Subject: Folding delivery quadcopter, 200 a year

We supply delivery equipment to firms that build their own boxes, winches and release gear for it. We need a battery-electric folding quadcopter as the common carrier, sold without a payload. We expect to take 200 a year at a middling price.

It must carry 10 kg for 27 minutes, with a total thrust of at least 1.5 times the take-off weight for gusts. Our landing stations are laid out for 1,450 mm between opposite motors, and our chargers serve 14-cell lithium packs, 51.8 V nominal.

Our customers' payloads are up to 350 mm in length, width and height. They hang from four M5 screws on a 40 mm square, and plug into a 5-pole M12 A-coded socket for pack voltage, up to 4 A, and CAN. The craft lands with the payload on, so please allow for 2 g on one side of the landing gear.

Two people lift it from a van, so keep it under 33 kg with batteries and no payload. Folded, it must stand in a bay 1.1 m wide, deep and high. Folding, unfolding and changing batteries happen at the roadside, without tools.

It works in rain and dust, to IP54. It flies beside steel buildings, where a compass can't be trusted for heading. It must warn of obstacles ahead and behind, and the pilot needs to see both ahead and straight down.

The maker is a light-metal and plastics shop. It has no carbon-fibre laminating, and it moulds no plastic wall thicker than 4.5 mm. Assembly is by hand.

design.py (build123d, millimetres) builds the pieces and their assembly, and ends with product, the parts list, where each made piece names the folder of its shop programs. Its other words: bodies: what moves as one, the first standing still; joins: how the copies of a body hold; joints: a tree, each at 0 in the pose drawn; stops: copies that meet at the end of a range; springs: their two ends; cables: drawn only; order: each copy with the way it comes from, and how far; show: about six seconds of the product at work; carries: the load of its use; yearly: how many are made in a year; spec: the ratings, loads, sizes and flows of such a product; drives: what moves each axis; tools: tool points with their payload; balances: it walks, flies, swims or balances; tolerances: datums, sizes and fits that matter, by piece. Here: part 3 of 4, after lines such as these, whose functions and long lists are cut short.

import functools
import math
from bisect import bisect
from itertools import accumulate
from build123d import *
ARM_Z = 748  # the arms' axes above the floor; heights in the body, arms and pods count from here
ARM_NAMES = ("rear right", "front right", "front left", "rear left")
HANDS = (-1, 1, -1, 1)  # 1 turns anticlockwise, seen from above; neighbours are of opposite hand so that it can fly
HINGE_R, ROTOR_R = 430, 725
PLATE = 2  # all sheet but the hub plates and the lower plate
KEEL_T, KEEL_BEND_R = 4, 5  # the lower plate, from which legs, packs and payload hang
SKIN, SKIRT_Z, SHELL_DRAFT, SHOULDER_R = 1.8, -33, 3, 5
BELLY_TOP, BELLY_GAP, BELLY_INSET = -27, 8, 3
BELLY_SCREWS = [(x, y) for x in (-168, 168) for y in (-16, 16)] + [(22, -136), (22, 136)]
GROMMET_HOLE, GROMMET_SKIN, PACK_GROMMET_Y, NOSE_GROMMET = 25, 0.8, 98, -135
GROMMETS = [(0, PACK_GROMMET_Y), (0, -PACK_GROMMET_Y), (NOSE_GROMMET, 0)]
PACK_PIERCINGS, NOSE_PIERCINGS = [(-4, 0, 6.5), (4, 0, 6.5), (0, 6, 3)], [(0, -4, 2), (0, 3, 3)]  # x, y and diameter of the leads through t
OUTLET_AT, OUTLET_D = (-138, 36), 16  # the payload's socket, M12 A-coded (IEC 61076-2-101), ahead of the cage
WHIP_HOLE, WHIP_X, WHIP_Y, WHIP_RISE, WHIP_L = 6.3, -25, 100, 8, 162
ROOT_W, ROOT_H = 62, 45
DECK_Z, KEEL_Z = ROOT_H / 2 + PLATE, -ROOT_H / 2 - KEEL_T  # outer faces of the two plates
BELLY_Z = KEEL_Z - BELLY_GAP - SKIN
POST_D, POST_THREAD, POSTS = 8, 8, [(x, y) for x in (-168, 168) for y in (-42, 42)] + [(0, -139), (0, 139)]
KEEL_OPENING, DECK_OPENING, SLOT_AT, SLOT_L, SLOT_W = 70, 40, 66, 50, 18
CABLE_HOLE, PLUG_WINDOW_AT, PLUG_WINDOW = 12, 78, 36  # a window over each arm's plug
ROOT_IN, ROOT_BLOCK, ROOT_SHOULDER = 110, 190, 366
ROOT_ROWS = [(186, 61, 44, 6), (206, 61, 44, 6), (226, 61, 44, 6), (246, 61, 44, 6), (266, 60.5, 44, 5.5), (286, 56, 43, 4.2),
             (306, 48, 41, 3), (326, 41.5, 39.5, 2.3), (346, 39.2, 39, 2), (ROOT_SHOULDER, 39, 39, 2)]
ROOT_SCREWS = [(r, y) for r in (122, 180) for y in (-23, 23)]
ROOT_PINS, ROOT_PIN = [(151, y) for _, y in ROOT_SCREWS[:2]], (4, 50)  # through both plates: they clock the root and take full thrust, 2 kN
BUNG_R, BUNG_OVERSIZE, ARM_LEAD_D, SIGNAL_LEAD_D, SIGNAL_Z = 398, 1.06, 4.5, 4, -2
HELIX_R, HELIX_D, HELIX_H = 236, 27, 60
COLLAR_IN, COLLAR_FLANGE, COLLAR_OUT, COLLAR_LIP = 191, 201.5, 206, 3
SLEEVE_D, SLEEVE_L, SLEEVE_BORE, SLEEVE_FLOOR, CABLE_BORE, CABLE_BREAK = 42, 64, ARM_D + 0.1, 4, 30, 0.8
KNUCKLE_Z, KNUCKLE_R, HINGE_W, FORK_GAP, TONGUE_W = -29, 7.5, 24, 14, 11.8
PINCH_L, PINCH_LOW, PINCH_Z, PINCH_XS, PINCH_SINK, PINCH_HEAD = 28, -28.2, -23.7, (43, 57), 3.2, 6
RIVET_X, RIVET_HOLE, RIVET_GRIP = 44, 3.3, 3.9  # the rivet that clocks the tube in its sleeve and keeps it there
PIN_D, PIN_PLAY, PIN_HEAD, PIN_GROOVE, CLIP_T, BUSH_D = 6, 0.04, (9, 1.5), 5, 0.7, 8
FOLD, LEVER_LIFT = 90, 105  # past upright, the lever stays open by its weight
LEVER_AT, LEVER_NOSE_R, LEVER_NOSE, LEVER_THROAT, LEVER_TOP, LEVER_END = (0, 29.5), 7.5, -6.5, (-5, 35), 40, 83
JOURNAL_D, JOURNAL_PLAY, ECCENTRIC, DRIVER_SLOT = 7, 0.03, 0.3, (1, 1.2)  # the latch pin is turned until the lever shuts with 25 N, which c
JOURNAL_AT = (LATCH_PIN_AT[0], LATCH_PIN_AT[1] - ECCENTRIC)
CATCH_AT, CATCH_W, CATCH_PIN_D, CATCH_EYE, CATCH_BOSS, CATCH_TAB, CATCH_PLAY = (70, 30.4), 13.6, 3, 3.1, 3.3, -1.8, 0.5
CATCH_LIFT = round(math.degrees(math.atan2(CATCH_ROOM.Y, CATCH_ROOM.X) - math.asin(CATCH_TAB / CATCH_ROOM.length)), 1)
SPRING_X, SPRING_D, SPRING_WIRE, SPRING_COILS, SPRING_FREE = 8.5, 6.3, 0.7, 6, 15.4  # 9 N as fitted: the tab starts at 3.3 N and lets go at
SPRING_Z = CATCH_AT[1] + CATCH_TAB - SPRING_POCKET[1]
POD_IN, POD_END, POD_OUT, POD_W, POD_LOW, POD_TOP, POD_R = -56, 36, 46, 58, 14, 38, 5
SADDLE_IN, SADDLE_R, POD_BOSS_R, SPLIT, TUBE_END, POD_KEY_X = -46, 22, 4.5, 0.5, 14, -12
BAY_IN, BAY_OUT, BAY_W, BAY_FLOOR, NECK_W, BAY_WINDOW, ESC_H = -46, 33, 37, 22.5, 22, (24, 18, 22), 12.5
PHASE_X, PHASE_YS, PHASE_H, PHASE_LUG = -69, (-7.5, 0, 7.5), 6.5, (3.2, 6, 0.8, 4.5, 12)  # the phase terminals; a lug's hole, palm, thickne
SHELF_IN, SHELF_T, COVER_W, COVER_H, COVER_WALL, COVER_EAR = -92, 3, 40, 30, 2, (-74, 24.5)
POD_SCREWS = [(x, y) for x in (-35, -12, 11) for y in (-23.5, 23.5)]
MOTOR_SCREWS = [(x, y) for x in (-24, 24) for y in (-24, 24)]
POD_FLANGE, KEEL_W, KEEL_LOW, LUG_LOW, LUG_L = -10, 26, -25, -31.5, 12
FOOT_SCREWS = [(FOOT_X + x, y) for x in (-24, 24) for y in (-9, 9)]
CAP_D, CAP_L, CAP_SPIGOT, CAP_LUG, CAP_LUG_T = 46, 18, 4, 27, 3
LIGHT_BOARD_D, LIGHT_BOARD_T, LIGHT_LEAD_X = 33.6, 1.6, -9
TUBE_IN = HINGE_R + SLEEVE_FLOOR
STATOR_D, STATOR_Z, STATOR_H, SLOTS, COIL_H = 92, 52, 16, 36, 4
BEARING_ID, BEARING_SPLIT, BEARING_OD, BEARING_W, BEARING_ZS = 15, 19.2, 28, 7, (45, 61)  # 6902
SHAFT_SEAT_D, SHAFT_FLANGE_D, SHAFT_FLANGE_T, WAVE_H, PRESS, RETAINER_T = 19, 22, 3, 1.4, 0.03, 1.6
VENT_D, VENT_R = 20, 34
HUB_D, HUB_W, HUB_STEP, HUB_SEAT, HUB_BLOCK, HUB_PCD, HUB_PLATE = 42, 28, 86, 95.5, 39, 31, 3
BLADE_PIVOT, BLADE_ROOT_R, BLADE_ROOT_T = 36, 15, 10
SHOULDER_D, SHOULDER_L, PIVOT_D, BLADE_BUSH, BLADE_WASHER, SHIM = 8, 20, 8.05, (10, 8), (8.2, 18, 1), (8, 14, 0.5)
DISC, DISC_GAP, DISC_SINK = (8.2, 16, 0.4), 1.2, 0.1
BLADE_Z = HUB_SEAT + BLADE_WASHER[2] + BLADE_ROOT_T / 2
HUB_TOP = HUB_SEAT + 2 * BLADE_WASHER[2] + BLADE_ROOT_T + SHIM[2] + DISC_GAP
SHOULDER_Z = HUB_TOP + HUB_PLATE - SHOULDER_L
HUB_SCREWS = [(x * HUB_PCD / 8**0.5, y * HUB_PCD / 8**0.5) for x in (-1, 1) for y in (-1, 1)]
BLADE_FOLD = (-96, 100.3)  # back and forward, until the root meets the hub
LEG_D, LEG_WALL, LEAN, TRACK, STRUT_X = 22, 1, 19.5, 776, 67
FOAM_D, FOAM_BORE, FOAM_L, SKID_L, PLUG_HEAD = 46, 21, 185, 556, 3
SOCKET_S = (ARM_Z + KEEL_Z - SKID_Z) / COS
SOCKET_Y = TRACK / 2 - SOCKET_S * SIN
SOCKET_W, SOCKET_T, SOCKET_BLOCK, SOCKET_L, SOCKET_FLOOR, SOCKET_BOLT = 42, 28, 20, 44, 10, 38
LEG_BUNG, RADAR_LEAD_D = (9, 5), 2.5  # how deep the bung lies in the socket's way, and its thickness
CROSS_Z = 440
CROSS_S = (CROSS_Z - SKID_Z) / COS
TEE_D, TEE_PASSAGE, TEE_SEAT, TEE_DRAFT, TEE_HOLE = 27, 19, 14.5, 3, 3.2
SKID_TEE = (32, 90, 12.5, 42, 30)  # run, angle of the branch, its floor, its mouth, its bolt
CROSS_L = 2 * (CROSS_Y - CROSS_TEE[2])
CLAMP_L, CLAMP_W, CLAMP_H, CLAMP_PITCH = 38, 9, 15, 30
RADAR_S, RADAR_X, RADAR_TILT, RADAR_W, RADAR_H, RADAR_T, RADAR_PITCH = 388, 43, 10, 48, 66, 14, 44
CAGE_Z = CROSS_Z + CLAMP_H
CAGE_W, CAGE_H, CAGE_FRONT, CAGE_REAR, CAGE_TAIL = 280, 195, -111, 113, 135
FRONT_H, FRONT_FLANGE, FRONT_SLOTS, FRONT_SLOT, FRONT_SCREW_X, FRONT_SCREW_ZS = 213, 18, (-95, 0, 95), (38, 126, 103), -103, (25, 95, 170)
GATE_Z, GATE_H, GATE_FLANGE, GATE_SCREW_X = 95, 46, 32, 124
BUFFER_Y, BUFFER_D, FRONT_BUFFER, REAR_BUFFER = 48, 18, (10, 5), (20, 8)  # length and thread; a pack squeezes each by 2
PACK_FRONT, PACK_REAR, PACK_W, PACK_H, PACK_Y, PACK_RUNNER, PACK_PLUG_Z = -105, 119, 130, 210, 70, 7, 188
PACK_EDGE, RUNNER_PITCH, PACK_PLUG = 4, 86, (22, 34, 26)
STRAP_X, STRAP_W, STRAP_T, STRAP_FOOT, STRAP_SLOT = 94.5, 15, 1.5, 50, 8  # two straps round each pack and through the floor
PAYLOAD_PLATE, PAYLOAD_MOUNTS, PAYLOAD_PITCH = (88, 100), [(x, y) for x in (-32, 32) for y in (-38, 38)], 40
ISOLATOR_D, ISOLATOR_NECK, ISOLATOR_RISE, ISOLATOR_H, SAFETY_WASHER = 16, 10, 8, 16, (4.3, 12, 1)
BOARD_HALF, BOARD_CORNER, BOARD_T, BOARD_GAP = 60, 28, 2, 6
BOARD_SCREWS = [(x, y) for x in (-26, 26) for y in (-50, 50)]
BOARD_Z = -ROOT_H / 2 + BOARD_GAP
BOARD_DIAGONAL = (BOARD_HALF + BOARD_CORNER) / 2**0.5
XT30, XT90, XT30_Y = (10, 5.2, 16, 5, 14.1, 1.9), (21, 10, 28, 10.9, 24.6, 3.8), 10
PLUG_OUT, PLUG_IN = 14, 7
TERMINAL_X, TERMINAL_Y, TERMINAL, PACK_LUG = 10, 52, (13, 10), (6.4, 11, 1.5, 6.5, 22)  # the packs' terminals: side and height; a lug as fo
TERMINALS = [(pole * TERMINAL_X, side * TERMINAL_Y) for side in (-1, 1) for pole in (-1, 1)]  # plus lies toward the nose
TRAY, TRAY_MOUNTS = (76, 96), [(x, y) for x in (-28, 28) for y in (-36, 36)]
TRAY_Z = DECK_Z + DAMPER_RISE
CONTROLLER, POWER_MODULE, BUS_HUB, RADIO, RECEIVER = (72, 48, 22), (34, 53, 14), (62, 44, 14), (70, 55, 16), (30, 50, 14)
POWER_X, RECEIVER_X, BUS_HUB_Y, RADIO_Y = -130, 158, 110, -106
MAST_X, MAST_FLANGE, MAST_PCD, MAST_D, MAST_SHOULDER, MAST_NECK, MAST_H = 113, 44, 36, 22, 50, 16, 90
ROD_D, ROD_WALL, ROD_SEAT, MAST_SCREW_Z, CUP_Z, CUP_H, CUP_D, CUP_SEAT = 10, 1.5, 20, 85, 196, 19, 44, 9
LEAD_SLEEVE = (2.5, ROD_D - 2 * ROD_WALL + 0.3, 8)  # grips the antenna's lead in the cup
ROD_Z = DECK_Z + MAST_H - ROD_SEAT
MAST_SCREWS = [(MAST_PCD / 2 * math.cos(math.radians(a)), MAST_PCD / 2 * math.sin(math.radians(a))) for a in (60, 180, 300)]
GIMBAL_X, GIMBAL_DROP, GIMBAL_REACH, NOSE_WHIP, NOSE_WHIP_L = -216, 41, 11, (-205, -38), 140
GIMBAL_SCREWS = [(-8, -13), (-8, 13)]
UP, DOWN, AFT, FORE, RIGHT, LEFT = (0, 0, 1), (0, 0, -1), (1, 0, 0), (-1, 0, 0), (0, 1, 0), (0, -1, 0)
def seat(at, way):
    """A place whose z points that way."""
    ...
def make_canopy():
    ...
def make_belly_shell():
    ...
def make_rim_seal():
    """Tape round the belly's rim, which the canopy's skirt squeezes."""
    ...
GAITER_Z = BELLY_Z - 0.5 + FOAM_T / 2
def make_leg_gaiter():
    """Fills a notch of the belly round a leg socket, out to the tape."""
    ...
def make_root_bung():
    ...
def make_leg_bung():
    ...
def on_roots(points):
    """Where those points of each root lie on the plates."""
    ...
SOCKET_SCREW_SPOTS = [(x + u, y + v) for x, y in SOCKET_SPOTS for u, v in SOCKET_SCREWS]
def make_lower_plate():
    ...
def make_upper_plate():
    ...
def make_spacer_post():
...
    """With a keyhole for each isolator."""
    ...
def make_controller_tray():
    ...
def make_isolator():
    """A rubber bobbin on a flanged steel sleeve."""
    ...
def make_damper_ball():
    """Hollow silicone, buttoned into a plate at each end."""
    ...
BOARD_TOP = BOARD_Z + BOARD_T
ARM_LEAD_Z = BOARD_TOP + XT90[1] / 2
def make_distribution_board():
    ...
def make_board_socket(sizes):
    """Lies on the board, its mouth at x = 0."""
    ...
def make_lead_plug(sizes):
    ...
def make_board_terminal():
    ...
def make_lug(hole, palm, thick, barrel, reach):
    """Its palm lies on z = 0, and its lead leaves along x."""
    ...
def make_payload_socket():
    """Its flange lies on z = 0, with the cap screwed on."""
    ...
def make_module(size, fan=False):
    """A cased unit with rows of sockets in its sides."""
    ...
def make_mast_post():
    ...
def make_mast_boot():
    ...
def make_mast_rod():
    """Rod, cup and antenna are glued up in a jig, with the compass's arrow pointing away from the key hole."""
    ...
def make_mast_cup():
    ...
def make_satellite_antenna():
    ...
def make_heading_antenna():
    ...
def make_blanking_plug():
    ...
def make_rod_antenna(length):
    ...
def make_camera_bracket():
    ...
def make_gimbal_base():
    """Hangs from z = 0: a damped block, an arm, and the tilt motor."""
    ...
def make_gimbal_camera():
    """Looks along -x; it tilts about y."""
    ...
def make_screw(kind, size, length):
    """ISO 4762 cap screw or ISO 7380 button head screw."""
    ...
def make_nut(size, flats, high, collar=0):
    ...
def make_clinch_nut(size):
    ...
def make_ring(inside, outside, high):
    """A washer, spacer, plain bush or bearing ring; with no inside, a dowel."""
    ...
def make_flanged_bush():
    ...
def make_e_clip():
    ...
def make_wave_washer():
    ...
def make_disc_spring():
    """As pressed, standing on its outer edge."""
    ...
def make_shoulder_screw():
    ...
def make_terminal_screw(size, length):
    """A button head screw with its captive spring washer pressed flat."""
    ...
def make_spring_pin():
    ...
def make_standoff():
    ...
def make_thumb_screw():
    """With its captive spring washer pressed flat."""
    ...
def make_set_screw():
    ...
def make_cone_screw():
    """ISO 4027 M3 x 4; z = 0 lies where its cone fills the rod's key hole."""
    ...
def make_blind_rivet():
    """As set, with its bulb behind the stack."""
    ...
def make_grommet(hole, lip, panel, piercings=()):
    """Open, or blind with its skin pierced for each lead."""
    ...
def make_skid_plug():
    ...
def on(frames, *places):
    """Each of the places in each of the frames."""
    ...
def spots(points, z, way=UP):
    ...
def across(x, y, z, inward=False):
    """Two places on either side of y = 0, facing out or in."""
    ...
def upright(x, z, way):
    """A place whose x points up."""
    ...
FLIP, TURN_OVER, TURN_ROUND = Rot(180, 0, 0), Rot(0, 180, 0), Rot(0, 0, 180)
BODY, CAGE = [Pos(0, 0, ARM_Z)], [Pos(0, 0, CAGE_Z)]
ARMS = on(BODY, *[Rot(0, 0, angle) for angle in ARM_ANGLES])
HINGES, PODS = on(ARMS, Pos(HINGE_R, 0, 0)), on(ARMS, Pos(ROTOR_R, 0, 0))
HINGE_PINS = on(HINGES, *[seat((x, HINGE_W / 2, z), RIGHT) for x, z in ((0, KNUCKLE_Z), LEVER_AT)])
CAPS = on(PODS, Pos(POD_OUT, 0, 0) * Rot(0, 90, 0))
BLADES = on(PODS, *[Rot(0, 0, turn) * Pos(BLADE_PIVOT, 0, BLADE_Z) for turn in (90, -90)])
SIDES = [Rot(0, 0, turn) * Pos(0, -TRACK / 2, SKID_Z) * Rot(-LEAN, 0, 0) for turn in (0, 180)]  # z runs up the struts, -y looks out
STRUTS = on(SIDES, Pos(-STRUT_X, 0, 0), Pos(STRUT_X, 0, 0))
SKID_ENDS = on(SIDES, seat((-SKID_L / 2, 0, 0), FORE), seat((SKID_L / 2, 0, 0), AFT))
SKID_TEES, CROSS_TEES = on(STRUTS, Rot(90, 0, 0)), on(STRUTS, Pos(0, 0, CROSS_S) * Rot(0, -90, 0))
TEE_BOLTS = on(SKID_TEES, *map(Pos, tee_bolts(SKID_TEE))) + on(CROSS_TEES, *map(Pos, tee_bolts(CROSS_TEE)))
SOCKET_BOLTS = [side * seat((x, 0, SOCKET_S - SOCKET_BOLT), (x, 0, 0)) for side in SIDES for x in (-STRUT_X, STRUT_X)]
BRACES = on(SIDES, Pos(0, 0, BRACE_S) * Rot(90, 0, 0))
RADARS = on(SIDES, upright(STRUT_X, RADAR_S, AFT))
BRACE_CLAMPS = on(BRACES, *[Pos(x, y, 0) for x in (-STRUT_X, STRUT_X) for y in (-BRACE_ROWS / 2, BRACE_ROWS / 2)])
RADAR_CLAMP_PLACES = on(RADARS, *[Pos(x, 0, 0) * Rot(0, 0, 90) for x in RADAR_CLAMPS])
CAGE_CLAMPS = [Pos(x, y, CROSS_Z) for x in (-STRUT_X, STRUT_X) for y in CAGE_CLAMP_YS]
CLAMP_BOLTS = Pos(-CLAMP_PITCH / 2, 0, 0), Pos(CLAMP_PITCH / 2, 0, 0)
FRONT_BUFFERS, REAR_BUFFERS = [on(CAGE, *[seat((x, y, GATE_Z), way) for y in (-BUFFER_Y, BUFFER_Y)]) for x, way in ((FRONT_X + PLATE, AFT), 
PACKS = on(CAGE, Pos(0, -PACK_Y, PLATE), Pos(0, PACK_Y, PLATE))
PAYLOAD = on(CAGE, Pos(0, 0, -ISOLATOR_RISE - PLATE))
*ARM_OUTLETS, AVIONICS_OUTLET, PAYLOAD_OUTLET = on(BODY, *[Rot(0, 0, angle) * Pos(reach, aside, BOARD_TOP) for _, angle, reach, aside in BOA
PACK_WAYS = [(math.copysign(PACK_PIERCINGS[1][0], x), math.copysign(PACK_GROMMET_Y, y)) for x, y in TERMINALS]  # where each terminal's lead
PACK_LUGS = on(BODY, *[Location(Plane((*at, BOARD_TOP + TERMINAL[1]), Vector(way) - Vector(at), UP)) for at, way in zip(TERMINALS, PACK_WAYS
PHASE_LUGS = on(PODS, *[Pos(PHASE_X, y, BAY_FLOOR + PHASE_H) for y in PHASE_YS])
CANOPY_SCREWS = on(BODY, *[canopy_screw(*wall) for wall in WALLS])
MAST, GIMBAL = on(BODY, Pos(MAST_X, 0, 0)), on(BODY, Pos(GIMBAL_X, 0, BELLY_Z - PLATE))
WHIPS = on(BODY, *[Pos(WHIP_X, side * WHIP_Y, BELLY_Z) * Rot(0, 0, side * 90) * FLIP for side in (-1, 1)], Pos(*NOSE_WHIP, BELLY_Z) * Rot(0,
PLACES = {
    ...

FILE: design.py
    "Grommet": on(BODY, *[turn * Pos(*GROMMETS[0], BELLY_Z + SKIN) for turn in (Location(), TURN_ROUND)]),
    "Nose grommet": on(BODY, Pos(*GROMMETS[2], BELLY_Z + SKIN)),
    "Rim seal": BODY,
    "Leg gaiter": on(on(BODY, Pos(0, 0, GAITER_Z)), TURN_ROUND, FLIP, Location(), TURN_OVER),
    "Lower plate": BODY,
    "Keel nut": on(BODY, *spots(BELLY_SCREWS, KEEL_Z + KEEL_T), *spots(BOARD_SCREWS, KEEL_Z, DOWN)) + on(CANOPY_SCREWS, FLIP * Pos(0, 0, SKIN + KEEL_T)),
    "Upper plate": on(BODY, Pos(0, 0, ROOT_H / 2)),
    "Mast nut": on(MAST, *spots(MAST_SCREWS, DECK_Z - PLATE, DOWN)),
    "Spacer post": on(BODY, *spots(POSTS, -ROOT_H / 2)),
    "Arm root": ARMS,
    "Root collar": on(ARMS, Pos(COLLAR_FLANGE, 0, 0) * Plane.YZ.location),
    "Root bung": on(ARMS, Pos(BUNG_R, 0, 0) * Plane.YZ.location),
    "Root pin": on(BODY, *spots(on_roots(ROOT_PINS), DECK_Z - ROOT_PIN[1] / 2)),
    "Keel screw, thread lock": on(BODY, *spots(on_roots(ROOT_SCREWS) + POSTS, KEEL_Z, DOWN)),
    "Deck screw, thread lock": on(BODY, *spots(on_roots(ROOT_SCREWS) + POSTS, DECK_Z)),
    # folding joints
    "Inner hinge": HINGES,
    "Outer hinge": HINGES,
    "Hinge bush": on(HINGES, *across(0, TONGUE_W / 2, KNUCKLE_Z)),
    "Hinge pin": HINGE_PINS,
    "Pin clip": on(HINGE_PINS, Pos(0, 0, GROOVE_Z - CLIP_T) * Rot(0, 0, 90)),
    "Latch lever": HINGES,
    "Latch pin": on(HINGES, upright(*JOURNAL_AT, RIGHT)),
    "Latch set screw, thread lock": on(HINGES, Pos(JOURNAL_AT[0], 0, JOURNAL_AT[1] + (JOURNAL_D - JOURNAL_PLAY) / 2 + 3)),
    "Safety catch": on(HINGES, Pos(CATCH_AT[0], 0, CATCH_AT[1])),
    "Catch pin": on(HINGES, seat((CATCH_AT[0], -HINGE_W / 2, CATCH_AT[1]), RIGHT)),
    "Catch spring": on(HINGES, Pos(CATCH_AT[0] + SPRING_X, 0, SPRING_Z)),
    "Pinch screw, thread lock": on(HINGES, *[seat((way * x, HINGE_W / 2 - PINCH_SINK, PINCH_Z), RIGHT) for way in (-1, 1) for x in PINCH_XS]),
    "Sleeve rivet": on(HINGES, *[seat((way * RIVET_X, SLEEVE_D / 2, 0), RIGHT) for way in (-1, 1)]),
    "Arm tube": on(ARMS, Pos(TUBE_IN, 0, 0) * Rot(0, 90, 0)),
    # pods
    "Pod housing": PODS,
    "Pod clamp": PODS,
    "Pod screw, thread lock": on(PODS, *spots(POD_SCREWS, POD_FLANGE, DOWN)),
    "Pod foot": on(PODS, Pos(0, 0, KEEL_LOW)),
    "Foot screw, thread lock": on(PODS, *spots(FOOT_SCREWS, KEEL_LOW - PLATE, DOWN)),
    "Pod key screw, thread lock": on(PODS, seat((POD_KEY_X, 0, KEEL_LOW - PLATE), DOWN)),
    "Speed controller": on(PODS, Pos(0, 0, BAY_FLOOR)),
    "Phase lug": PHASE_LUGS,
    "Phase screw": on(PHASE_LUGS, Pos(0, 0, PHASE_LUG[2])),
    "Capacitor cover": on(PODS, Pos(0, 0, BAY_FLOOR)),
    "Cover screw, nylon patch": on(PODS, *[Pos(COVER_EAR[0], side * COVER_EAR[1], BAY_FLOOR + COVER_WALL) for side in (-1, 1)]),
    "Light cap": CAPS,
    "Light board": on(CAPS, Pos(0, 0, -LIGHT_BOARD_T)),

    "Light screw, nylon patch": on(CAPS, Pos(CAP_LUG, 0, CAP_LUG_T - 0.3)),
    # motors
    "Motor base": PODS,
    "Motor screw, thread lock": on(PODS, *spots(MOTOR_SCREWS, POD_LOW, DOWN)),
    "Stator core": PODS,
    "Stator winding": PODS,
    "Bearing outer ring": on(PODS, *[Pos(0, 0, z) for z in BEARING_ZS]),
    "Bearing inner ring": on(PODS, *[Pos(0, 0, z) for z in BEARING_ZS]),
    "Wave washer": on(PODS, Pos(0, 0, WAVE_Z)),
    "Bearing spacer": on(PODS, Pos(0, 0, BEARING_ZS[0] + BEARING_W)),
    "Motor shaft": PODS,
    "Motor bell": PODS,
    "Magnet ring": PODS,
    "Retainer washer": on(PODS, seat((0, 0, BEARING_ZS[0]), DOWN)),
    "Retainer screw, thread lock": on(PODS, seat((0, 0, BEARING_ZS[0] - RETAINER_T), DOWN)),
    # propellers
    "Propeller hub": PODS,
    "Hub plate": on(PODS, Pos(0, 0, HUB_TOP)),
    "Hub screw, thread lock": on(PODS, *spots(HUB_SCREWS, HUB_TOP + HUB_PLATE)),
    "Clockwise blade": [place for i, place in enumerate(BLADES) if HANDS[i // 2] < 0],
    "Anticlockwise blade": [place for i, place in enumerate(BLADES) if HANDS[i // 2] > 0],
    "Blade tang": [place * (FLIP if HANDS[i // 2] < 0 else Location()) for i, place in enumerate(BLADES)],
    "Blade bush": on(BLADES, Pos(0, 0, -BLADE_BUSH[1] / 2)),
    "Blade washer": on(BLADES, seat((0, 0, -BLADE_ROOT_T / 2), DOWN), Pos(0, 0, BLADE_ROOT_T / 2)),
    "Blade shim": on(BLADES, Pos(0, 0, BLADE_ROOT_T / 2 + BLADE_WASHER[2])),
    "Disc spring": on(on(BLADES, Pos(0, 0, HUB_TOP - DISC_GAP / 2 - BLADE_Z)), FLIP, Location()),
    "Blade bolt, thread lock": on(BLADES, Pos(0, 0, SHOULDER_Z - BLADE_Z)),
    # landing gear
    "Leg socket": on(STRUTS, Pos(0, 0, SOCKET_S)),
    "Leg bung": on(STRUTS, Pos(0, 0, SOCKET_S - LEG_BUNG[0])),
    "Socket screw, thread lock": on(BODY, *spots(SOCKET_SCREW_SPOTS, KEEL_Z + KEEL_T)),
    "Socket bolt": on(SOCKET_BOLTS, Pos(0, 0, SOCKET_T / 2)),
    "Socket nut": on(SOCKET_BOLTS, FLIP * Pos(0, 0, SOCKET_T / 2)),
    "Strut": on(STRUTS, Pos(0, 0, SKID_TEE[2])),
    "Skid": on(SIDES, Pos(-SKID_L / 2, 0, 0) * Rot(0, 90, 0)),
    "Cross tube": [Pos(x, -CROSS_L / 2, CROSS_Z) * Rot(-90, 0, 0) for x in (-STRUT_X, STRUT_X)],
    "Skid tee": on(SKID_TEES, Location(), TURN_OVER),
    "Cross tee": CROSS_TEES,
    "Cross tee back": on(CROSS_TEES, TURN_OVER),
    "Tee bolt": on(TEE_BOLTS, Pos(0, 0, TEE_SEAT)),
    "Tee nut": on(TEE_BOLTS, FLIP * Pos(0, 0, TEE_SEAT)),
    "Skid sleeve": on(SKID_ENDS, Pos(0, 0, -FOAM_L)),
    "Skid plug": SKID_ENDS,
    "Tube clamp": on(BRACE_CLAMPS + RADAR_CLAMP_PLACES + CAGE_CLAMPS, Location(), FLIP),
    "Clamp bolt": on(on(BRACE_CLAMPS + RADAR_CLAMP_PLACES + CAGE_CLAMPS, *CLAMP_BOLTS), Pos(0, 0, CLAMP_H + PLATE)),
    "Clamp nut": on(on(BRACE_CLAMPS, *CLAMP_BOLTS), FLIP * Pos(0, 0, CLAMP_H + PLATE)) + on(on(RADAR_CLAMP_PLACES + CAGE_CLAMPS, *CLAMP_BOLTS), FLIP * Pos(0, 0, CLAMP_H)),
    "Brace plate": on(on(BRACES, Location(), FLIP), Pos(0, 0, CLAMP_H)),
    "Radar bracket": on(RADARS, Pos(0, 0, CLAMP_H)),
    "Radar grommet": on(RADARS, Pos(0, 0, CLAMP_H + PLATE)),
    "Obstacle radar": on(RADARS, Pos(0, 0, CLAMP_H) * RADAR_AT),
    "Radar screw, nylon patch": on(RADARS, *[place for p in RADAR_SCREWS for place in across(p.X, RADAR_W / 2 + PLATE, CLAMP_H + p.Z)]),
    # cage, packs and payload mount
    "Cage tray": CAGE,
    "Cage front": on(CAGE, upright(FRONT_X, 0, AFT)),
    "Front nut": on(CAGE, *[place for z in FRONT_SCREW_ZS for place in across(FRONT_SCREW_X, CAGE_W / 2 - PLATE, z, inward=True)]),
    "Front screw, thread lock": on(CAGE, *[place for z in FRONT_SCREW_ZS for place in across(FRONT_SCREW_X, CAGE_W / 2 + PLATE, z)]),
    "Cage gate": on(CAGE, upright(GATE_X, GATE_Z, FORE)),
    "Gate nut": on(CAGE, *across(GATE_SCREW_X, CAGE_W / 2 - PLATE, GATE_Z, inward=True)),
    "Gate thumb screw": on(CAGE, *across(GATE_SCREW_X, CAGE_W / 2 + PLATE, GATE_Z)),
    "Front buffer": FRONT_BUFFERS,
    "Front buffer screw, thread lock": on(FRONT_BUFFERS, FLIP * Pos(0, 0, PLATE)),
    "Pack buffer": REAR_BUFFERS,
    "Buffer screw, thread lock": on(REAR_BUFFERS, FLIP * Pos(0, 0, PLATE)),
    "Battery pack": PACKS,
    "Pack plug": on(PACKS, Pos(PACK_REAR, 0, PACK_PLUG_Z)),
    "Pack strap": [pack * turn * Pos(x, 0, 0) for pack, turn in zip(PACKS, (TURN_ROUND, Location())) for x in (-STRAP_X, STRAP_X)],
    "Payload plate": PAYLOAD,
    "Payload nut": on(PAYLOAD, *spots(PAYLOAD_NUTS, PLATE)),
    "Payload standoff": on(PAYLOAD, *spots(PAYLOAD_NUTS, 0, DOWN)),
    "Payload isolator": on(CAGE, *spots(PAYLOAD_MOUNTS, 0, DOWN)),
    "Isolator bolt": on(CAGE, *spots(PAYLOAD_MOUNTS, PLATE)),
    "Safety washer": on(CAGE, *spots(PAYLOAD_MOUNTS, -ISOLATOR_H, DOWN)),
    "Isolator nut": on(CAGE, *spots(PAYLOAD_MOUNTS, -ISOLATOR_H - SAFETY_WASHER[2], DOWN)),
    # electronics
    "Distribution board": on(BODY, Pos(0, 0, BOARD_Z)),
    "Board spacer": on(BODY, *spots(BOARD_SCREWS, BOARD_Z, DOWN)),
    "Board screw, thread lock": on(BODY, *spots(BOARD_SCREWS, BOARD_TOP)),
    "Arm socket": ARM_OUTLETS,
    "Arm plug": ARM_OUTLETS,
    "Pack terminal": on(BODY, *spots(TERMINALS, BOARD_TOP)),
    "Pack lug": PACK_LUGS,
    "Terminal screw": on(PACK_LUGS, Pos(0, 0, PACK_LUG[2])),
    "Avionics socket": [AVIONICS_OUTLET],
    "Avionics plug": [AVIONICS_OUTLET],
    "Payload feed socket": [PAYLOAD_OUTLET],
    "Payload feed plug": [PAYLOAD_OUTLET],
    "Payload socket": on(BODY, seat((*OUTLET_AT, BELLY_Z), DOWN)),
    "Payload socket nut": on(BODY, Pos(*OUTLET_AT, BELLY_Z + SKIN)),
    "Controller tray": on(BODY, Pos(0, 0, TRAY_Z)),
    "Tray isolator": on(BODY, *spots(TRAY_MOUNTS, DECK_Z)),
    "Flight controller": on(BODY, Pos(0, 0, TRAY_Z + PLATE)),
    "Power module": on(BODY, Pos(POWER_X, 0, DECK_Z)),
    "Bus hub": on(BODY, Pos(0, BUS_HUB_Y, DECK_Z)),
    "Radio": on(BODY, Pos(0, RADIO_Y, DECK_Z)),
    "Heading receiver": on(BODY, Pos(RECEIVER_X, 0, DECK_Z)),
    "Mast grommet": on(MAST, Pos(0, 0, DECK_Z)),
    "Mast post": on(MAST, Pos(0, 0, DECK_Z)),
    "Mast screw, thread lock": on(MAST, *spots(MAST_SCREWS, DECK_Z + 3)),
    "Mast boot": on(MAST, Pos(0, 0, DECK_Z + MAST_SHOULDER)),
    "Mast rod": on(MAST, Pos(0, 0, ROD_Z)),
    "Mast set screw, thread lock": on(MAST, seat((ROD_D / 2, 0, DECK_Z + MAST_SCREW_Z), AFT)),
    "Mast cup": on(MAST, Pos(0, 0, CUP_Z)),
    "Lead sleeve": on(MAST, Pos(0, 0, CUP_Z + CUP_SEAT - 5)),
    "Satellite antenna": on(MAST, Pos(0, 0, CUP_Z + CUP_H)),
    "Heading antenna": on(ARMS[1::2], Pos(HELIX_R, 0, ROOT_ROWS[0][2] / 2)),
    "Blanking plug": on(ARMS[::2], Pos(HELIX_R, 0, ROOT_ROWS[0][2] / 2)),
    "Rod antenna": WHIPS[:2],
    "Nose antenna": WHIPS[2:],
    "Antenna nut": on(WHIPS[:2], FLIP * Pos(0, 0, SKIN)) + on(WHIPS[2:], FLIP * Pos(0, 0, PLATE)),
    "Camera bracket": on(BODY, Pos(0, 0, BELLY_Z)),
    "Gimbal base": GIMBAL,
    "Gimbal screw, thread lock": on(GIMBAL, *spots(GIMBAL_SCREWS, PLATE)),
    "Gimbal camera": on(GIMBAL, Pos(-GIMBAL_REACH, 0, -GIMBAL_DROP)),
}


def placed(name, piece):
    return [place * piece for place in PLACES[name]]


if __name__ == "__main__":
    assembly = Compound(children=[
        *placed("Canopy", make_canopy()),  # Canopy
        *placed("Canopy screw, nylon patch", make_screw("button", 3, 8)),  # Canopy screw, nylon patch
        *placed("Belly shell", make_belly_shell()),  # Belly shell
        *placed("Belly spacer", make_ring(3.2, 6, BELLY_GAP)),  # Belly spacer
        *placed("Belly screw, nylon patch", make_screw("button", 3, 16)),  # Belly screw, nylon patch
        *placed("Bracket screw, nylon patch", make_screw("button", 3, 20)),  # Bracket screw, nylon patch
        *placed("Grommet", make_grommet(GROMMET_HOLE, 3, SKIN, PACK_PIERCINGS)),  # Grommet
        *placed("Nose grommet", make_grommet(GROMMET_HOLE, 3, SKIN, NOSE_PIERCINGS)),  # Nose grommet
        *placed("Rim seal", make_rim_seal()),  # Rim seal
        *placed("Leg gaiter", make_leg_gaiter()),  # Leg gaiter
        *placed("Lower plate", make_lower_plate()),  # Lower plate
        *placed("Keel nut", make_clinch_nut(3)),  # Keel nut
        *placed("Upper plate", make_upper_plate()),  # Upper plate
        *placed("Mast nut", make_clinch_nut(3)),  # Mast nut
        *placed("Spacer post", make_spacer_post()),  # Spacer post
        *placed("Arm root", make_arm_root()),  # Arm root
        *placed("Root collar", make_root_collar()),  # Root collar
        *placed("Root bung", make_root_bung()),  # Root bung
        *placed("Root pin", make_spring_pin()),  # Root pin
        *placed("Keel screw, thread lock", make_screw("button", 4, 10)),  # Keel screw, thread lock
        *placed("Deck screw, thread lock", make_screw("button", 4, 8)),  # Deck screw, thread lock
        *placed("Inner hinge", make_inner_hinge()),  # Inner hinge
        *placed("Outer hinge", make_outer_hinge()),  # Outer hinge
        *placed("Hinge bush", make_flanged_bush()),  # Hinge bush
        *placed("Hinge pin", make_hinge_pin()),  # Hinge pin
        *placed("Pin clip", make_e_clip()),  # Pin clip
        *placed("Latch lever", make_latch_lever()),  # Latch lever
        *placed("Latch pin", make_latch_pin()),  # Latch pin
        *placed("Latch set screw, thread lock", make_set_screw()),  # Latch set screw, thread lock
        *placed("Safety catch", make_safety_catch()),  # Safety catch
        *placed("Catch pin", make_ring(0, CATCH_PIN_D, HINGE_W)),  # Catch pin
        *placed("Catch spring", make_catch_spring()),  # Catch spring
        *placed("Pinch screw, thread lock", make_screw("cap", 3, 20)),  # Pinch screw, thread lock
        *placed("Sleeve rivet", make_blind_rivet()),  # Sleeve rivet
        *placed("Arm tube", make_arm_tube()),  # Arm tube
        *placed("Pod housing", make_pod_housing()),  # Pod housing
        *placed("Pod clamp", make_pod_clamp()),  # Pod clamp
        *placed("Pod screw, thread lock", make_screw("button", 3, 16)),  # Pod screw, thread lock
        *placed("Pod foot", make_pod_foot()),  # Pod foot
        *placed("Foot screw, thread lock", make_screw("button", 3, 6)),  # Foot screw, thread lock
        *placed("Pod key screw, thread lock", make_screw("button", 3, 10)),  # Pod key screw, thread lock
        *placed("Speed controller", make_speed_controller()),  # Speed controller
        *placed("Phase lug", make_lug(*PHASE_LUG)),  # Phase lug
        *placed("Phase screw", make_terminal_screw(3, 6)),  # Phase screw
        *placed("Capacitor cover", make_capacitor_cover()),  # Capacitor cover
        *placed("Cover screw, nylon patch", make_screw("button", 3, 5)),  # Cover screw, nylon patch
        *placed("Light cap", make_light_cap()),  # Light cap
        *placed("Light board", make_light_board()),  # Light board
        *placed("Light screw, nylon patch", make_screw("button", 3, 10)),  # Light screw, nylon patch
        *placed("Motor base", make_motor_base()),  # Motor base
        *placed("Motor screw, thread lock", make_screw("cap", 4, 30)),  # Motor screw, thread lock
        *placed("Stator core", make_stator_core()),  # Stator core
        *placed("Stator winding", make_stator_winding()),  # Stator winding
        *placed("Bearing outer ring", make_ring(BEARING_SPLIT, BEARING_OD, BEARING_W)),  # Bearing outer ring
        *placed("Bearing inner ring", make_ring(BEARING_ID, BEARING_SPLIT, BEARING_W)),  # Bearing inner ring
        *placed("Wave washer", make_wave_washer()),  # Wave washer
        *placed("Bearing spacer", make_bearing_spacer()),  # Bearing spacer
        *placed("Motor shaft", make_motor_shaft()),  # Motor shaft
        *placed("Motor bell", make_motor_bell()),  # Motor bell
        *placed("Magnet ring", make_magnet_ring()),  # Magnet ring
        *placed("Retainer washer", make_ring(6.4, 18, RETAINER_T)),  # Retainer washer
        *placed("Retainer screw, thread lock", make_screw("button", 6, 10)),  # Retainer screw, thread lock
        *placed("Propeller hub", make_propeller_hub()),  # Propeller hub
        *placed("Hub plate", make_hub_plate()),  # Hub plate
        *placed("Hub screw, thread lock", make_screw("cap", 4, 40)),  # Hub screw, thread lock
        *placed("Clockwise blade", make_clockwise_blade()),  # Clockwise blade
        *placed("Anticlockwise blade", make_anticlockwise_blade()),  # Anticlockwise blade
        *placed("Blade tang", make_blade_tang()),  # Blade tang
        *placed("Blade bush", make_ring(SHOULDER_D, *BLADE_BUSH)),  # Blade bush
        *placed("Blade washer", make_ring(*BLADE_WASHER)),  # Blade washer
        *placed("Blade shim", make_ring(*SHIM)),  # Blade shim
        *placed("Disc spring", make_disc_spring()),  # Disc spring
        *placed("Blade bolt, thread lock", make_shoulder_screw()),  # Blade bolt, thread lock
        *placed("Leg socket", make_leg_socket()),  # Leg socket
        *placed("Leg bung", make_leg_bung()),  # Leg bung
        *placed("Socket screw, thread lock", make_screw("cap", 4, 10)),  # Socket screw, thread lock
        *placed("Socket bolt", make_screw("cap", 4, 35)),  # Socket bolt
        *placed("Socket nut", make_nut(4, 7, 3.2, 1.8)),  # Socket nut
        *placed("Strut", make_strut()),  # Strut
        *placed("Skid", make_skid()),  # Skid
        *placed("Cross tube", make_cross_tube()),  # Cross tube
        *placed("Skid tee", make_skid_tee()),  # Skid tee
        *placed("Cross tee", make_cross_tee()),  # Cross tee
        *placed("Cross tee back", make_cross_tee_back()),  # Cross tee back
        *placed("Tee bolt", make_screw("button", 3, 35)),  # Tee bolt
        *placed("Tee nut", make_nut(3, 5.5, 2.4, 1.6)),  # Tee nut
        *placed("Skid sleeve", make_skid_sleeve()),  # Skid sleeve
        *placed("Skid plug", make_skid_plug()),  # Skid plug
        *placed("Tube clamp", make_tube_clamp()),  # Tube clamp
        *placed("Clamp bolt", make_screw("cap", 3, 40)),  # Clamp bolt
        *placed("Clamp nut", make_nut(3, 5.5, 2.4, 1.6)),  # Clamp nut
        *placed("Brace plate", make_brace_plate()),  # Brace plate
        *placed("Radar bracket", make_radar_bracket()),  # Radar bracket
        *placed("Radar grommet", make_grommet(CABLE_HOLE, 2, PLATE)),  # Radar grommet
        *placed("Obstacle radar", make_radar()),  # Obstacle radar
        *placed("Radar screw, nylon patch", make_screw("button", 3, 6)),  # Radar screw, nylon patch
        *placed("Cage tray", make_cage_tray()),  # Cage tray
        *placed("Cage front", make_cage_front()),  # Cage front
        *placed("Front nut", make_clinch_nut(3)),  # Front nut
        *placed("Front screw, thread lock", make_screw("button", 3, 6)),  # Front screw, thread lock
        *placed("Cage gate", make_cage_gate()),  # Cage gate
        *placed("Gate nut", make_clinch_nut(4)),  # Gate nut
        *placed("Gate thumb screw", make_thumb_screw()),  # Gate thumb screw
        *placed("Front buffer", make_pack_buffer(*FRONT_BUFFER)),  # Front buffer
        *placed("Front buffer screw, thread lock", make_screw("button", 4, 6)),  # Front buffer screw, thread lock
        *placed("Pack buffer", make_pack_buffer(*REAR_BUFFER)),  # Pack buffer
        *placed("Buffer screw, thread lock", make_screw("button", 4, 8)),  # Buffer screw, thread lock
        *placed("Battery pack", make_battery_pack()),  # Battery pack
        *placed("Pack plug", make_pack_plug()),  # Pack plug
        *placed("Pack strap", make_pack_strap()),  # Pack strap
        *placed("Payload plate", make_payload_plate()),  # Payload plate
        *placed("Payload nut", make_clinch_nut(5)),  # Payload nut
        *placed("Payload standoff", make_standoff()),  # Payload standoff
        *placed("Payload isolator", make_isolator()),  # Payload isolator
        *placed("Isolator bolt", make_screw("button", 4, 25)),  # Isolator bolt
        *placed("Safety washer", make_ring(*SAFETY_WASHER)),  # Safety washer
        *placed("Isolator nut", make_nut(4, 7, 3.2, 1.8)),  # Isolator nut
        *placed("Distribution board", make_distribution_board()),  # Distribution board
        *placed("Board spacer", make_ring(3.2, 6, BOARD_GAP)),  # Board spacer
        *placed("Board screw, thread lock", make_screw("button", 3, 16)),  # Board screw, thread lock
        *placed("Arm socket", make_board_socket(XT90)),  # Arm socket
        *placed("Arm plug", make_lead_plug(XT90)),  # Arm plug
        *placed("Pack terminal", make_board_terminal()),  # Pack terminal
        *placed("Pack lug", make_lug(*PACK_LUG)),  # Pack lug
        *placed("Terminal screw", make_terminal_screw(6, 10)),  # Terminal screw
        *placed("Avionics socket", make_board_socket(XT30)),  # Avionics socket
        *placed("Avionics plug", make_lead_plug(XT30)),  # Avionics plug
        *placed("Payload feed socket", make_board_socket(XT30)),  # Payload feed socket
        *placed("Payload feed plug", make_lead_plug(XT30)),  # Payload feed plug
        *placed("Payload socket", make_payload_socket()),  # Payload socket
        *placed("Payload socket nut", make_nut(OUTLET_D, 19, 3)),  # Payload socket nut
        *placed("Controller tray", make_controller_tray()),  # Controller tray
        *placed("Tray isolator", make_damper_ball()),  # Tray isolator
        *placed("Flight controller", make_module(CONTROLLER)),  # Flight controller
        *placed("Power module", make_module(POWER_MODULE)),  # Power module
        *placed("Bus hub", make_module(BUS_HUB)),  # Bus hub
        *placed("Radio", make_module(RADIO, fan=True)),  # Radio
        *placed("Heading receiver", make_module(RECEIVER)),  # Heading receiver
        *placed("Mast grommet", make_grommet(CABLE_HOLE, 2, PLATE)),  # Mast grommet
        *placed("Mast post", make_mast_post()),  # Mast post
        *placed("Mast screw, thread lock", make_screw("button", 3, 8)),  # Mast screw, thread lock
        *placed("Mast boot", make_mast_boot()),  # Mast boot
        *placed("Mast rod", make_mast_rod()),  # Mast rod
        *placed("Mast set screw, thread lock", make_cone_screw()),  # Mast set screw, thread lock
        *placed("Mast cup", make_mast_cup()),  # Mast cup
        *placed("Lead sleeve", make_ring(*LEAD_SLEEVE)),  # Lead sleeve
        *placed("Satellite antenna", make_satellite_antenna()),  # Satellite antenna
        *placed("Heading antenna", make_heading_antenna()),  # Heading antenna
        *placed("Blanking plug", make_blanking_plug()),  # Blanking plug
        *placed("Rod antenna", make_rod_antenna(WHIP_L)),  # Rod antenna
        *placed("Nose antenna", make_rod_antenna(NOSE_WHIP_L)),  # Nose antenna
        *placed("Antenna nut", make_nut(6, 8, 2)),  # Antenna nut
        *placed("Camera bracket", make_camera_bracket()),  # Camera bracket
        *placed("Gimbal base", make_gimbal_base()),  # Gimbal base
        *placed("Gimbal screw, thread lock", make_screw("button", 3, 6)),  # Gimbal screw, thread lock
        *placed("Gimbal camera", make_gimbal_camera()),  # Gimbal camera
    ])


# ================================================================ names, points and directions for the product
def all_of(*names):
    return [f"{name}-{i + 1}" for name in names for i in range(len(PLACES[name]))]


def share(k, parts, *names):
    """The k-th of so many equal shares of the copies."""
    return [copy for name in names for size in [len(PLACES[name]) // parts] for copy in all_of(name)[k * size:(k + 1) * size]]


def pick(name, numbers):
    return [f"{name}-{n + 1}" for n in numbers]


def point(frame, *at):
    return [round(v, 2) for v in (frame * Pos(*at)).position]


def heading(frame, way):
    return [round(v, 4) + 0 for v in ((frame * Pos(way)).position - frame.position).normalized()]


def put(copies, travel, way=UP):
    """Steps that bring each copy in from that side of its own; those that come the same way share a step."""
    steps = {}
    for copy in copies:
        name, _, number = copy.rpartition("-")
        steps.setdefault(tuple(heading(PLACES[name][int(number) - 1], way)), []).append(copy)
    return [{"put": those, "from": list(side), "travel": travel} for side, those in steps.items()]


def unit(name, first, steps, side, travel):
    """A group that is built aside on its first piece, and then brought in."""
    return [{"group": name, "steps": [{"put": first}, *steps]}, {"put": ["@" + name], "from": list(side), "travel": travel}]


def each(first, second, how):
    """Joins every copy of the first piece to its share of the second."""
    those, hosts = all_of(first), all_of(second)
    return [[copy, hosts[i * len(hosts) // len(those)], how] for i, copy in enumerate(those)]


def blades_of(k):
    return share(k // 2, 2, "Anticlockwise blade" if HANDS[k] > 0 else "Clockwise blade")


# ================================================================ harness
def cable(d, colour, *runs):
    """Each run is a body, a frame and corners in that frame; the corners are rounded to 3.6 diameters."""
    corners = [(body, (frame * Pos(*p)).position) for body, frame, *points in runs for p in points]
    ways = [(b - a).normalized() for (_, a), (_, b) in zip(corners, corners[1:])]
    through = [(*corners[0], ways[0])]
    for (body, at), before, after in zip(corners[1:], ways, ways[1:]):
        lead = 3.6 * d * math.tan(math.radians(before.get_angle(after)) / 2)
        through += [(body, at - before * lead, before), (body, at + after * lead, after)] if lead > 0.5 else [(body, at, after)]
    through.append((*corners[-1], ways[-1]))
    return {"d": d, "finish": f"{colour} rubber", "through": [[body, [round(v, 1) for v in at], [round(v, 3) for v in way]] for body, at, way in through]}


def in_body(*points):
    return "frame", BODY[0], *points


def through_arm(k, y, z, lay, end_x, end_y):
    """From the mouth of a root up to the speed controller. In the tube it is coiled twice, from the angle lay, for the 40 mm that the fold takes up."""
    arm, steps = f"{ARM_NAMES[k]} arm", 16
    coil = [(SLACK_IN + SLACK_L * i / steps, SLACK_R * math.sin(turn := math.radians(lay + 720 * i / steps)), -SLACK_R * math.cos(turn)) for i in range(steps + 1)]
    return [("frame", ARMS[k], (ROOT_IN + 20, y, z), (ROOT_ROWS[4][0], y, z + 9), (ROOT_SHOULDER - 20, y, z), (HINGE_R - 20, y, z)),
            (arm, ARMS[k], (HINGE_R + 20, y, z), *coil), (arm, PODS[k], (-10, y, z), (end_x, end_y, z), (end_x, end_y, BAY_FLOOR))]


def arm_cables(k):
    arm, side = f"{ARM_NAMES[k]} arm", [math.copysign(1, v) for v in heading(ARMS[k], AFT)[:2]]
    plug = lambda y: ("frame", ARMS[k], (BOARD_DIAGONAL + PLUG_OUT, y, ARM_LEAD_Z))
    power = [cable(ARM_LEAD_D, colour, plug(y), *through_arm(k, y, ARM_LEAD_Z, math.copysign(19, y), 25, y)) for colour, y in (("black", XT90[3] / 2), ("red", -XT90[3] / 2))]
    outlet = [(side[0] * x, side[1] * y, z) for x, y, z in ((CONTROLLER[0] / 2 - 1, 15, CONTROLLER_PORT), (SLOT_AT, 15, CONTROLLER_PORT), (SLOT_AT, 15, 4), (SLOT_AT, SLOT_AT, 4))]
    signal = cable(SIGNAL_LEAD_D, "black", in_body(*outlet), *through_arm(k, 0, SIGNAL_Z, 50, 19, 0))
    lug_end, lug_z = PHASE_X + PHASE_LUG[4], BAY_FLOOR + PHASE_H + PHASE_LUG[3] / 2 + 0.1
    phases = [cable(4, "black", (arm, PODS[k], (lug_end, y, lug_z), (-VENT_R - 2, 2 * y / 3, lug_z), (-VENT_R - 2, 2 * y / 3, STATOR_Z - COIL_H))) for y in PHASE_YS]
    light = [cable(1.4, colour, (arm, PODS[k], (BAY_OUT - 2.5, y, BAY_FLOOR), (BAY_OUT - 2.5, y, -LIGHT_LEAD_X), (POD_OUT - LIGHT_BOARD_T, y, -LIGHT_LEAD_X)))
             for colour, y in (("red", 2.1), ("black", -2.1))]
    return power + [signal] + phases + light


def pack_cable(n):
    """From a terminal down through the belly, and aft over the pack to its plug: long enough to lay the plug over the cage's wall while the pack slides out."""
    (x, y), rise = PACK_WAYS[n], PACK_LUG[3] / 2 + 0.1
    z, end = PLUG_TOP + (24 if x < 0 else 31), (PLUG_X + x, math.copysign(PACK_Y, y))
    return cable(PACK_LUG[3], "red" if x < 0 else "black", ("frame", PACK_LUGS[n], (PACK_LUG[4], 0, rise)),
                 in_body((x, y, BOARD_TOP + TERMINAL[1] + rise), (x, y, z), (STRAP_X - 10, y, z), (*end, z), (*end, PLUG_TOP)))

def pack_data_cable(side):
    _, aside, d = PACK_PIERCINGS[2]
    y, z, end = side * (PACK_GROMMET_Y + aside), PLUG_TOP + 39, (PLUG_X, side * (PACK_Y + 9))
    return cable(d, "black", in_body((*end, PLUG_TOP), (*end, z), (STRAP_X - 10, y, z), (0, y, z), (0, y, CABLE_Z), *to_deck_unit(side * 6, 1)))


def payload_cables():
    (x, y), top, z = OUTLET_AT, BELLY_Z + 15, BOARD_TOP + XT30[1] / 2
    power = [cable(2, colour, in_body((-BOARD_HALF - PLUG_OUT, XT30_Y + v, z), (-100, XT30_Y + v, z), (x - 2, y + v, z), (x - 2, y + v, top)))
             for colour, v in (("black", -XT30[3] / 2), ("red", XT30[3] / 2))]
    return power + [cable(2.5, "black", in_body((x + 3, y, top), (x + 3, y, CABLE_Z), (-50, y + 4, CABLE_Z), *to_deck_unit(-12, 1)))]


def to_deck_unit(x, side):
    """From between the plates up through a slot into the bus hub (side 1) or the radio (side -1)."""
    face = BUS_HUB_Y - BUS_HUB[1] / 2 + 1 if side > 0 else RADIO_Y + RADIO[1] / 2 - 1
    return (x, side * (SLOT_AT - 2), CABLE_Z), (x, side * (SLOT_AT - 2), DECK_PORT), (x, face, DECK_PORT)


def radar_cable(j):
    side, back = (-1, 1)[j], (RADAR_AT * Pos(0, 0, -RADAR_T / 2)).position
    return cable(RADAR_LEAD_D, "black", ("frame", SIDES[j], (STRUT_X + CLAMP_H + back.Z, 0, RADAR_S), (STRUT_X - 3, 0, RADAR_S), (STRUT_X - 3, 5, CROSS_S - 10),
                                         (STRUT_X, 5, SOCKET_S - SOCKET_BOLT + 4), (STRUT_X, 0, SOCKET_S - SOCKET_FLOOR - 4), (STRUT_X, 0, SOCKET_S)),
                 in_body((-side * STRUT_X, side * SOCKET_Y, CABLE_Z), (-side * 40, side * 92, CABLE_Z), *to_deck_unit(-side * 18, 1)))


def heading_cable(k):
    side = 1 if k == 1 else -1
    return cable(2, "black", ("frame", ARMS[k], (HELIX_R, 0, ROOT_ROWS[0][2] / 2 - 5), (HELIX_R, 0, CABLE_Z), (ROOT_IN - 20, 0, CABLE_Z)),
                 in_body((SLOT_AT - 30, side * 30, CABLE_Z + 4), (SLOT_AT + 2, side * 6, CABLE_Z), (SLOT_AT + 2, side * 6, DECK_PORT), (MAST_X, side * 32, DECK_PORT),
                         (RECEIVER_X - RECEIVER[0] / 2 - 10, side * 16, DECK_PORT), (RECEIVER_X - RECEIVER[0] / 2 + 1, side * 16, DECK_PORT)))


CONTROLLER_PORT, DECK_PORT, CABLE_Z = TRAY_Z + PLATE + CONTROLLER[2] / 2, DECK_Z + 7, 9  # heights of the sockets, and of the leads between the plates
SLACK_IN, SLACK_L, SLACK_R = HINGE_R + 55, 200, 12
POWER_FACE = POWER_X + POWER_MODULE[0] / 2 - 1
PLUG_X, PLUG_TOP = PACK_REAR + PACK_PLUG[0] / 2, CAGE_Z + PLATE + PACK_PLUG_Z + PACK_PLUG[2] / 2 - ARM_Z
# Rail 1, 51.8 V (42 to 58.8): 93 to 114 A hovering with the load; at full thrust, for seconds, 54 to 66 A an arm and 215 to 265 A in all.
#   Two 14S 30 Ah packs, each with its own protection, fuse and thermistor, a current gauge, and a switch that closes only within 1 V of a live bus;
#   a dead bus, with its capacitors, is first charged through the pack's precharge resistor
#   -> latching plugs, 10 mm2 pairs -> M6 terminals of the distribution board -> four XT90 outlets -> 12 AWG pairs through the arms
#   -> four 80 A speed controllers -> three phase leads, on screwed lugs, to each motor, and a 5 V pair to each light board.
#   Each pack reports current, charge and heat to the bus hub by a CAN lead in its plug; the flight controller arms only with both on the bus, and holds back thrust at 140 A a pack.
# Rail 2, 51.8 V: fused at 5 A on the board -> XT30 outlet -> power module; and fused at 4 A -> XT30 outlet -> payload socket, with the CAN bus for a release or winch.
# Rail 3, 5 V 5 A: power module -> flight controller -> satellite antenna with compass, and heading receiver with its two antennas.
# Rail 4, 12 V 5 A: power module -> radio (and by it the camera gimbal with its own driver and encoder), and -> bus hub -> both radars, with the CAN bus.
# The flight controller reaches each speed controller by a signal lead, and the radio and the hub by one lead each.
# The motors are sensorless and have no brakes. The stop is the guarded switch on the remote; each speed controller cuts out without a signal.
# Leads are drawn as plain lengths, without their small keyed plugs, ties and the in-line plug that lets the mast head come off
CABLES = [
    *[pack_cable(n) for n in range(4)],
    *[pack_data_cable(side) for side in (-1, 1)],
    *payload_cables(),
    *[lead for k in range(4) for lead in arm_cables(k)],
    *[cable(2, colour, in_body((-BOARD_HALF - PLUG_OUT, y, BOARD_TOP + XT30[1] / 2), (-90, y, BOARD_TOP + XT30[1] / 2), (-90, y, CABLE_Z), (-SLOT_AT - 2, y, CABLE_Z),
                               (-SLOT_AT - 2, y, DECK_PORT), (POWER_FACE, y, DECK_PORT))) for colour, y in (("black", -XT30[3] / 2 - XT30_Y), ("red", XT30[3] / 2 - XT30_Y))],
    cable(3, "black", in_body((POWER_FACE, 12, DECK_PORT), (-95, 12, DECK_PORT), (-75, 6, CONTROLLER_PORT), (1 - CONTROLLER[0] / 2, 6, CONTROLLER_PORT))),
    *[cable(3, "black", in_body((POWER_X, side * (POWER_MODULE[1] / 2 - 1), DECK_PORT), (POWER_X, side * 55, DECK_PORT), (-60, y, DECK_PORT), (1 - size[0] / 2, y, DECK_PORT)))
      for side, y, size in ((1, BUS_HUB_Y, BUS_HUB), (-1, RADIO_Y, RADIO))],
    *[cable(3, "black", in_body((0, side * (CONTROLLER[1] / 2 - 1), CONTROLLER_PORT), (0, side * 52, CONTROLLER_PORT), (0, side * 70, DECK_PORT), to_deck_unit(0, side)[-1])) for side in (-1, 1)],
    cable(3, "black", in_body((RECEIVER_X, RECEIVER[1] / 2 - 1, DECK_PORT), (RECEIVER_X, 48, DECK_PORT), (105, 48, DECK_PORT + 4), (78, 8, CONTROLLER_PORT),
                              (CONTROLLER[0] / 2 - 1, 8, CONTROLLER_PORT))),
    cable(2.5, "black", in_body((MAST_X, 0, CUP_Z + CUP_H), (MAST_X, 0, CABLE_Z + 4), (SLOT_AT, 0, CABLE_Z + 4), (SLOT_AT, 0, CONTROLLER_PORT),
                                (CONTROLLER[0] / 2 - 1, 0, CONTROLLER_PORT))),
    *[radar_cable(j) for j in range(2)],
    *[heading_cable(k) for k in (1, 3)],
    *[cable(2, "black", in_body((WHIP_X, side * WHIP_Y, BELLY_Z + 7), (WHIP_X, side * WHIP_Y, CABLE_Z), *to_deck_unit(x, -1))) for side, x in ((-1, -20), (1, -8))],
    cable(2, "black", in_body((*NOSE_WHIP, BELLY_Z - 7), (*NOSE_WHIP, BELLY_Z - 16), (NOSE_GROMMET, -4, BELLY_Z - 16), (NOSE_GROMMET, -4, CABLE_Z + 4), (-50, -45, CABLE_Z + 4), *to_deck_unit(8, -1))),
    cable(3, "black", in_body((GIMBAL_X + 15.6, 3, BELLY_Z - 14), (NOSE_GROMMET, 3, BELLY_Z - 14), (NOSE_GROMMET, 3, CABLE_Z), (-30, -30, CABLE_Z), (16, -35, CABLE_Z), *to_deck_unit(16, -1))),
]


# ================================================================ what moves
def arm_bodies(k):
    name, of = ARM_NAMES[k], lambda *names: share(k, 4, *names)
    bodies = {
        f"{name} arm": of("Outer hinge", "Hinge bush", "Latch pin", "Latch set screw, thread lock", "Phase lug", "Phase screw", "Wave washer",
                          "Arm tube", "Pod housing", "Pod clamp", "Pod screw, thread lock", "Pod foot", "Foot screw, thread lock",
                          "Pod key screw, thread lock", "Speed controller", "Capacitor cover", "Cover screw, nylon patch", "Light cap", "Light board", "Light screw, nylon patch", "Motor base",
                          "Motor screw, thread lock", "Stator core", "Stator winding", "Bearing outer ring") + share(2 * k + 1, 8, "Pinch screw, thread lock", "Sleeve rivet"),
        f"{name} lever": of("Latch lever", "Catch pin", "Catch spring"),
        f"{name} catch": of("Safety catch"),
        f"{name} rotor": of("Motor shaft", "Motor bell", "Magnet ring", "Bearing inner ring", "Bearing spacer", "Retainer washer", "Retainer screw, thread lock", "Propeller hub",
                            "Hub plate", "Hub screw, thread lock", "Blade washer", "Blade shim", "Disc spring", "Blade bolt, thread lock"),
    }
    return bodies | {f"{name} blade {i + 1}": [copy, of("Blade tang")[i], of("Blade bush")[i]] for i, copy in enumerate(blades_of(k))}


def arm_joints(k):
    name, n = ARM_NAMES[k], k + 1
    hinge = lambda joint, on_body, moves, frame, at, axis, **more: {"name": f"{name} {joint}", "type": "hinge", "on": on_body, "moves": f"{name} {moves}",
                                                                    "at": point(frame, *at), "axis": heading(frame, axis), **more}
    freed = {f"{name} catch": CATCH_LIFT}
    return [
        hinge("lever", "frame", "lever", HINGES[k], (LEVER_AT[0], 0, LEVER_AT[1]), LEFT, range=[0, LEVER_LIFT], after=freed, holds_by=[f"Safety catch-{n}", f"Outer hinge-{n}"]),
        hinge("catch", f"{name} lever", "catch", HINGES[k], (CATCH_AT[0], 0, CATCH_AT[1]), LEFT, range=[0, CATCH_LIFT]),
        hinge("fold", "frame", "arm", HINGES[k], (0, 0, KNUCKLE_Z), RIGHT, range=[0, FOLD], after=freed | {f"{name} lever": LEVER_LIFT}, holds_by=[f"Latch lever-{n}", f"Latch pin-{n}"]),
        hinge("rotor", f"{name} arm", "rotor", PODS[k], (0, 0, STATOR_Z), UP),
        *[hinge(f"blade {i + 1}", f"{name} rotor", f"blade {i + 1}", BLADES[2 * k + i], (0, 0, 0), (0, 0, HANDS[k]), range=list(BLADE_FOLD),
                holds_by=[share(2 * k + i, 8, "Blade washer")[1], copy]) for i, copy in enumerate(blades_of(k))],
    ]


def arm_stops(k):
    name, n = ARM_NAMES[k], k + 1
    return [{"joint": f"{name} {joint}", "at": at, "between": [f"{a}-{n}", f"{b}-{n}"]} for joint, at, a, b in (
        ("fold", 0, "Outer hinge", "Inner hinge"), ("fold", FOLD, "Outer hinge", "Inner hinge"), ("lever", 0, "Latch lever", "Outer hinge"),
        ("lever", LEVER_LIFT, "Latch lever", "Inner hinge"), ("catch", 0, "Safety catch", "Latch lever"), ("catch", CATCH_LIFT, "Safety catch", "Latch lever"))] + [
        {"joint": f"{name} blade {i + 1}", "at": at, "between": [copy, f"Propeller hub-{n}"]} for i, copy in enumerate(blades_of(k)) for at in BLADE_FOLD]


def all_arms(joint, value):
    return {f"{name} {joint}": value for name in ARM_NAMES}


def by_hand(joint, value):
    return {f"{name} {joint}": hand * value for name, hand in zip(ARM_NAMES, HANDS)}


# ================================================================ order of assembly
def tee_steps(first, second, bolts):
    """The two shells of tees, hung on their bolts through the tube that is there; the nuts are drawn up once the other tube is in."""
    return [*put(first, 15), *put(pick("Tee bolt", bolts), 40), *put(second, 25), *put(pick("Tee nut", bolts), 10)]


def gear_frame(i):
    """A cross tube with its two struts."""
    legs = (i, 3 - i)
    of, runs = lambda name: pick(name, legs), [8 + 2 * j for j in legs]
    return unit(("front", "rear")[i] + " gear frame", [f"Cross tube-{i + 1}"], [
        *tee_steps(of("Cross tee"), of("Cross tee back"), [n + 1 for n in runs]), *put(of("Strut"), 330, DOWN), *put(of("Leg socket"), 40),
        *put(pick("Tee bolt", runs) + of("Socket bolt"), 40), *put(pick("Tee nut", runs) + of("Socket nut"), 10), *put(of("Leg bung"), 15),
        *tee_steps(pick("Skid tee", [2 * j for j in legs]), pick("Skid tee", [2 * j + 1 for j in legs]), [2 * j + 1 for j in legs])], AFT, 240)


def clamp_steps(name, plate, clamps, frame, backing=()):
    """A plate with its bolts and the clamp halves on them goes on to the struts in a gauge; the other halves and the nuts close it."""
    both, near, far = [2 * n + i for n in clamps for i in range(2)], [2 * n for n in clamps], [2 * n + 1 for n in clamps]
    return [*unit(name, [plate], [*put(pick("Clamp bolt", both), 45), *put(pick("Tube clamp", near), 42, DOWN)], heading(frame, UP), 40),
            *put(pick("Tube clamp", far), 25), *put(backing, 12), *put(pick("Clamp nut", both), 12)]


def hinge_steps(k):
    of, out, name = lambda *names: share(k, 4, *names), heading(ARMS[k], AFT), ARM_NAMES[k]
    pin = lambda i: put([of("Hinge pin")[i]], 30) + put([of("Pin clip")[i]], 10, FORE)
    latch = [{"put": of("Latch lever")}, *put(of("Catch spring"), 15, DOWN), *put(of("Safety catch"), 15, DOWN), *put(of("Catch pin"), 26)]
    lever = [{"group": f"{name} latch", "steps": latch}, {"put": [f"@{name} latch"], "path": [[round(2.6 * v, 2) for v in out], [0, 0, 25]]}]
    outer = unit(f"{name} outer hinge", of("Outer hinge"), [*put(of("Hinge bush"), 8), *put(of("Latch pin"), 22), *put(of("Latch set screw, thread lock"), 8)], out, 20)
    return put(of("Root bung"), 35) + unit(f"{name} folding joint", of("Inner hinge"), [*outer, *pin(0), *lever, *pin(1)], out, 70) + put(of("Arm tube"), 70)


def pod_steps(k):
    """The motor's leads come up through the neck and are screwed down in the open, then varnished, before the cover goes on."""
    of, name = lambda *names: share(k, 4, *names), ARM_NAMES[k]
    lower, upper = [{"put": share(2 * k + i, 8, "Bearing outer ring", "Bearing inner ring"), "from": side, "travel": 20} for i, side in enumerate((DOWN, UP))]
    rotor = unit(f"{name} bell", of("Motor bell"), [*put(of("Motor shaft"), 45), *put(of("Magnet ring"), 35, DOWN)], UP, 35)
    motor = unit(f"{name} motor", of("Motor base"), [lower, *put(of("Bearing spacer", "Wave washer"), 20), upper, *put(of("Stator core", "Stator winding"), 25), *rotor,
                                                     *put(of("Retainer washer"), 12), *put(of("Retainer screw, thread lock"), 22)], UP, 10)
    pod = unit(f"{name} pod", of("Pod housing"), [*put(of("Speed controller"), 20), *motor, *put(of("Motor screw, thread lock"), 48), *put(of("Phase lug"), 12),
                                                  *put(of("Phase screw"), 12), *put(of("Capacitor cover"), 25), *put(of("Cover screw, nylon patch"), 10)], UP, 25)
    light = unit(f"{name} light", of("Light cap"), put(of("Light board"), 6, DOWN), heading(ARMS[k], AFT), 8)
    return [*pod, *put(of("Pod clamp"), 25, DOWN), *put(of("Pod screw, thread lock"), 20), *put(of("Pod foot"), 5, DOWN),
            *put(of("Foot screw, thread lock", "Pod key screw, thread lock"), 15), *light, *put(of("Light screw, nylon patch"), 15)]
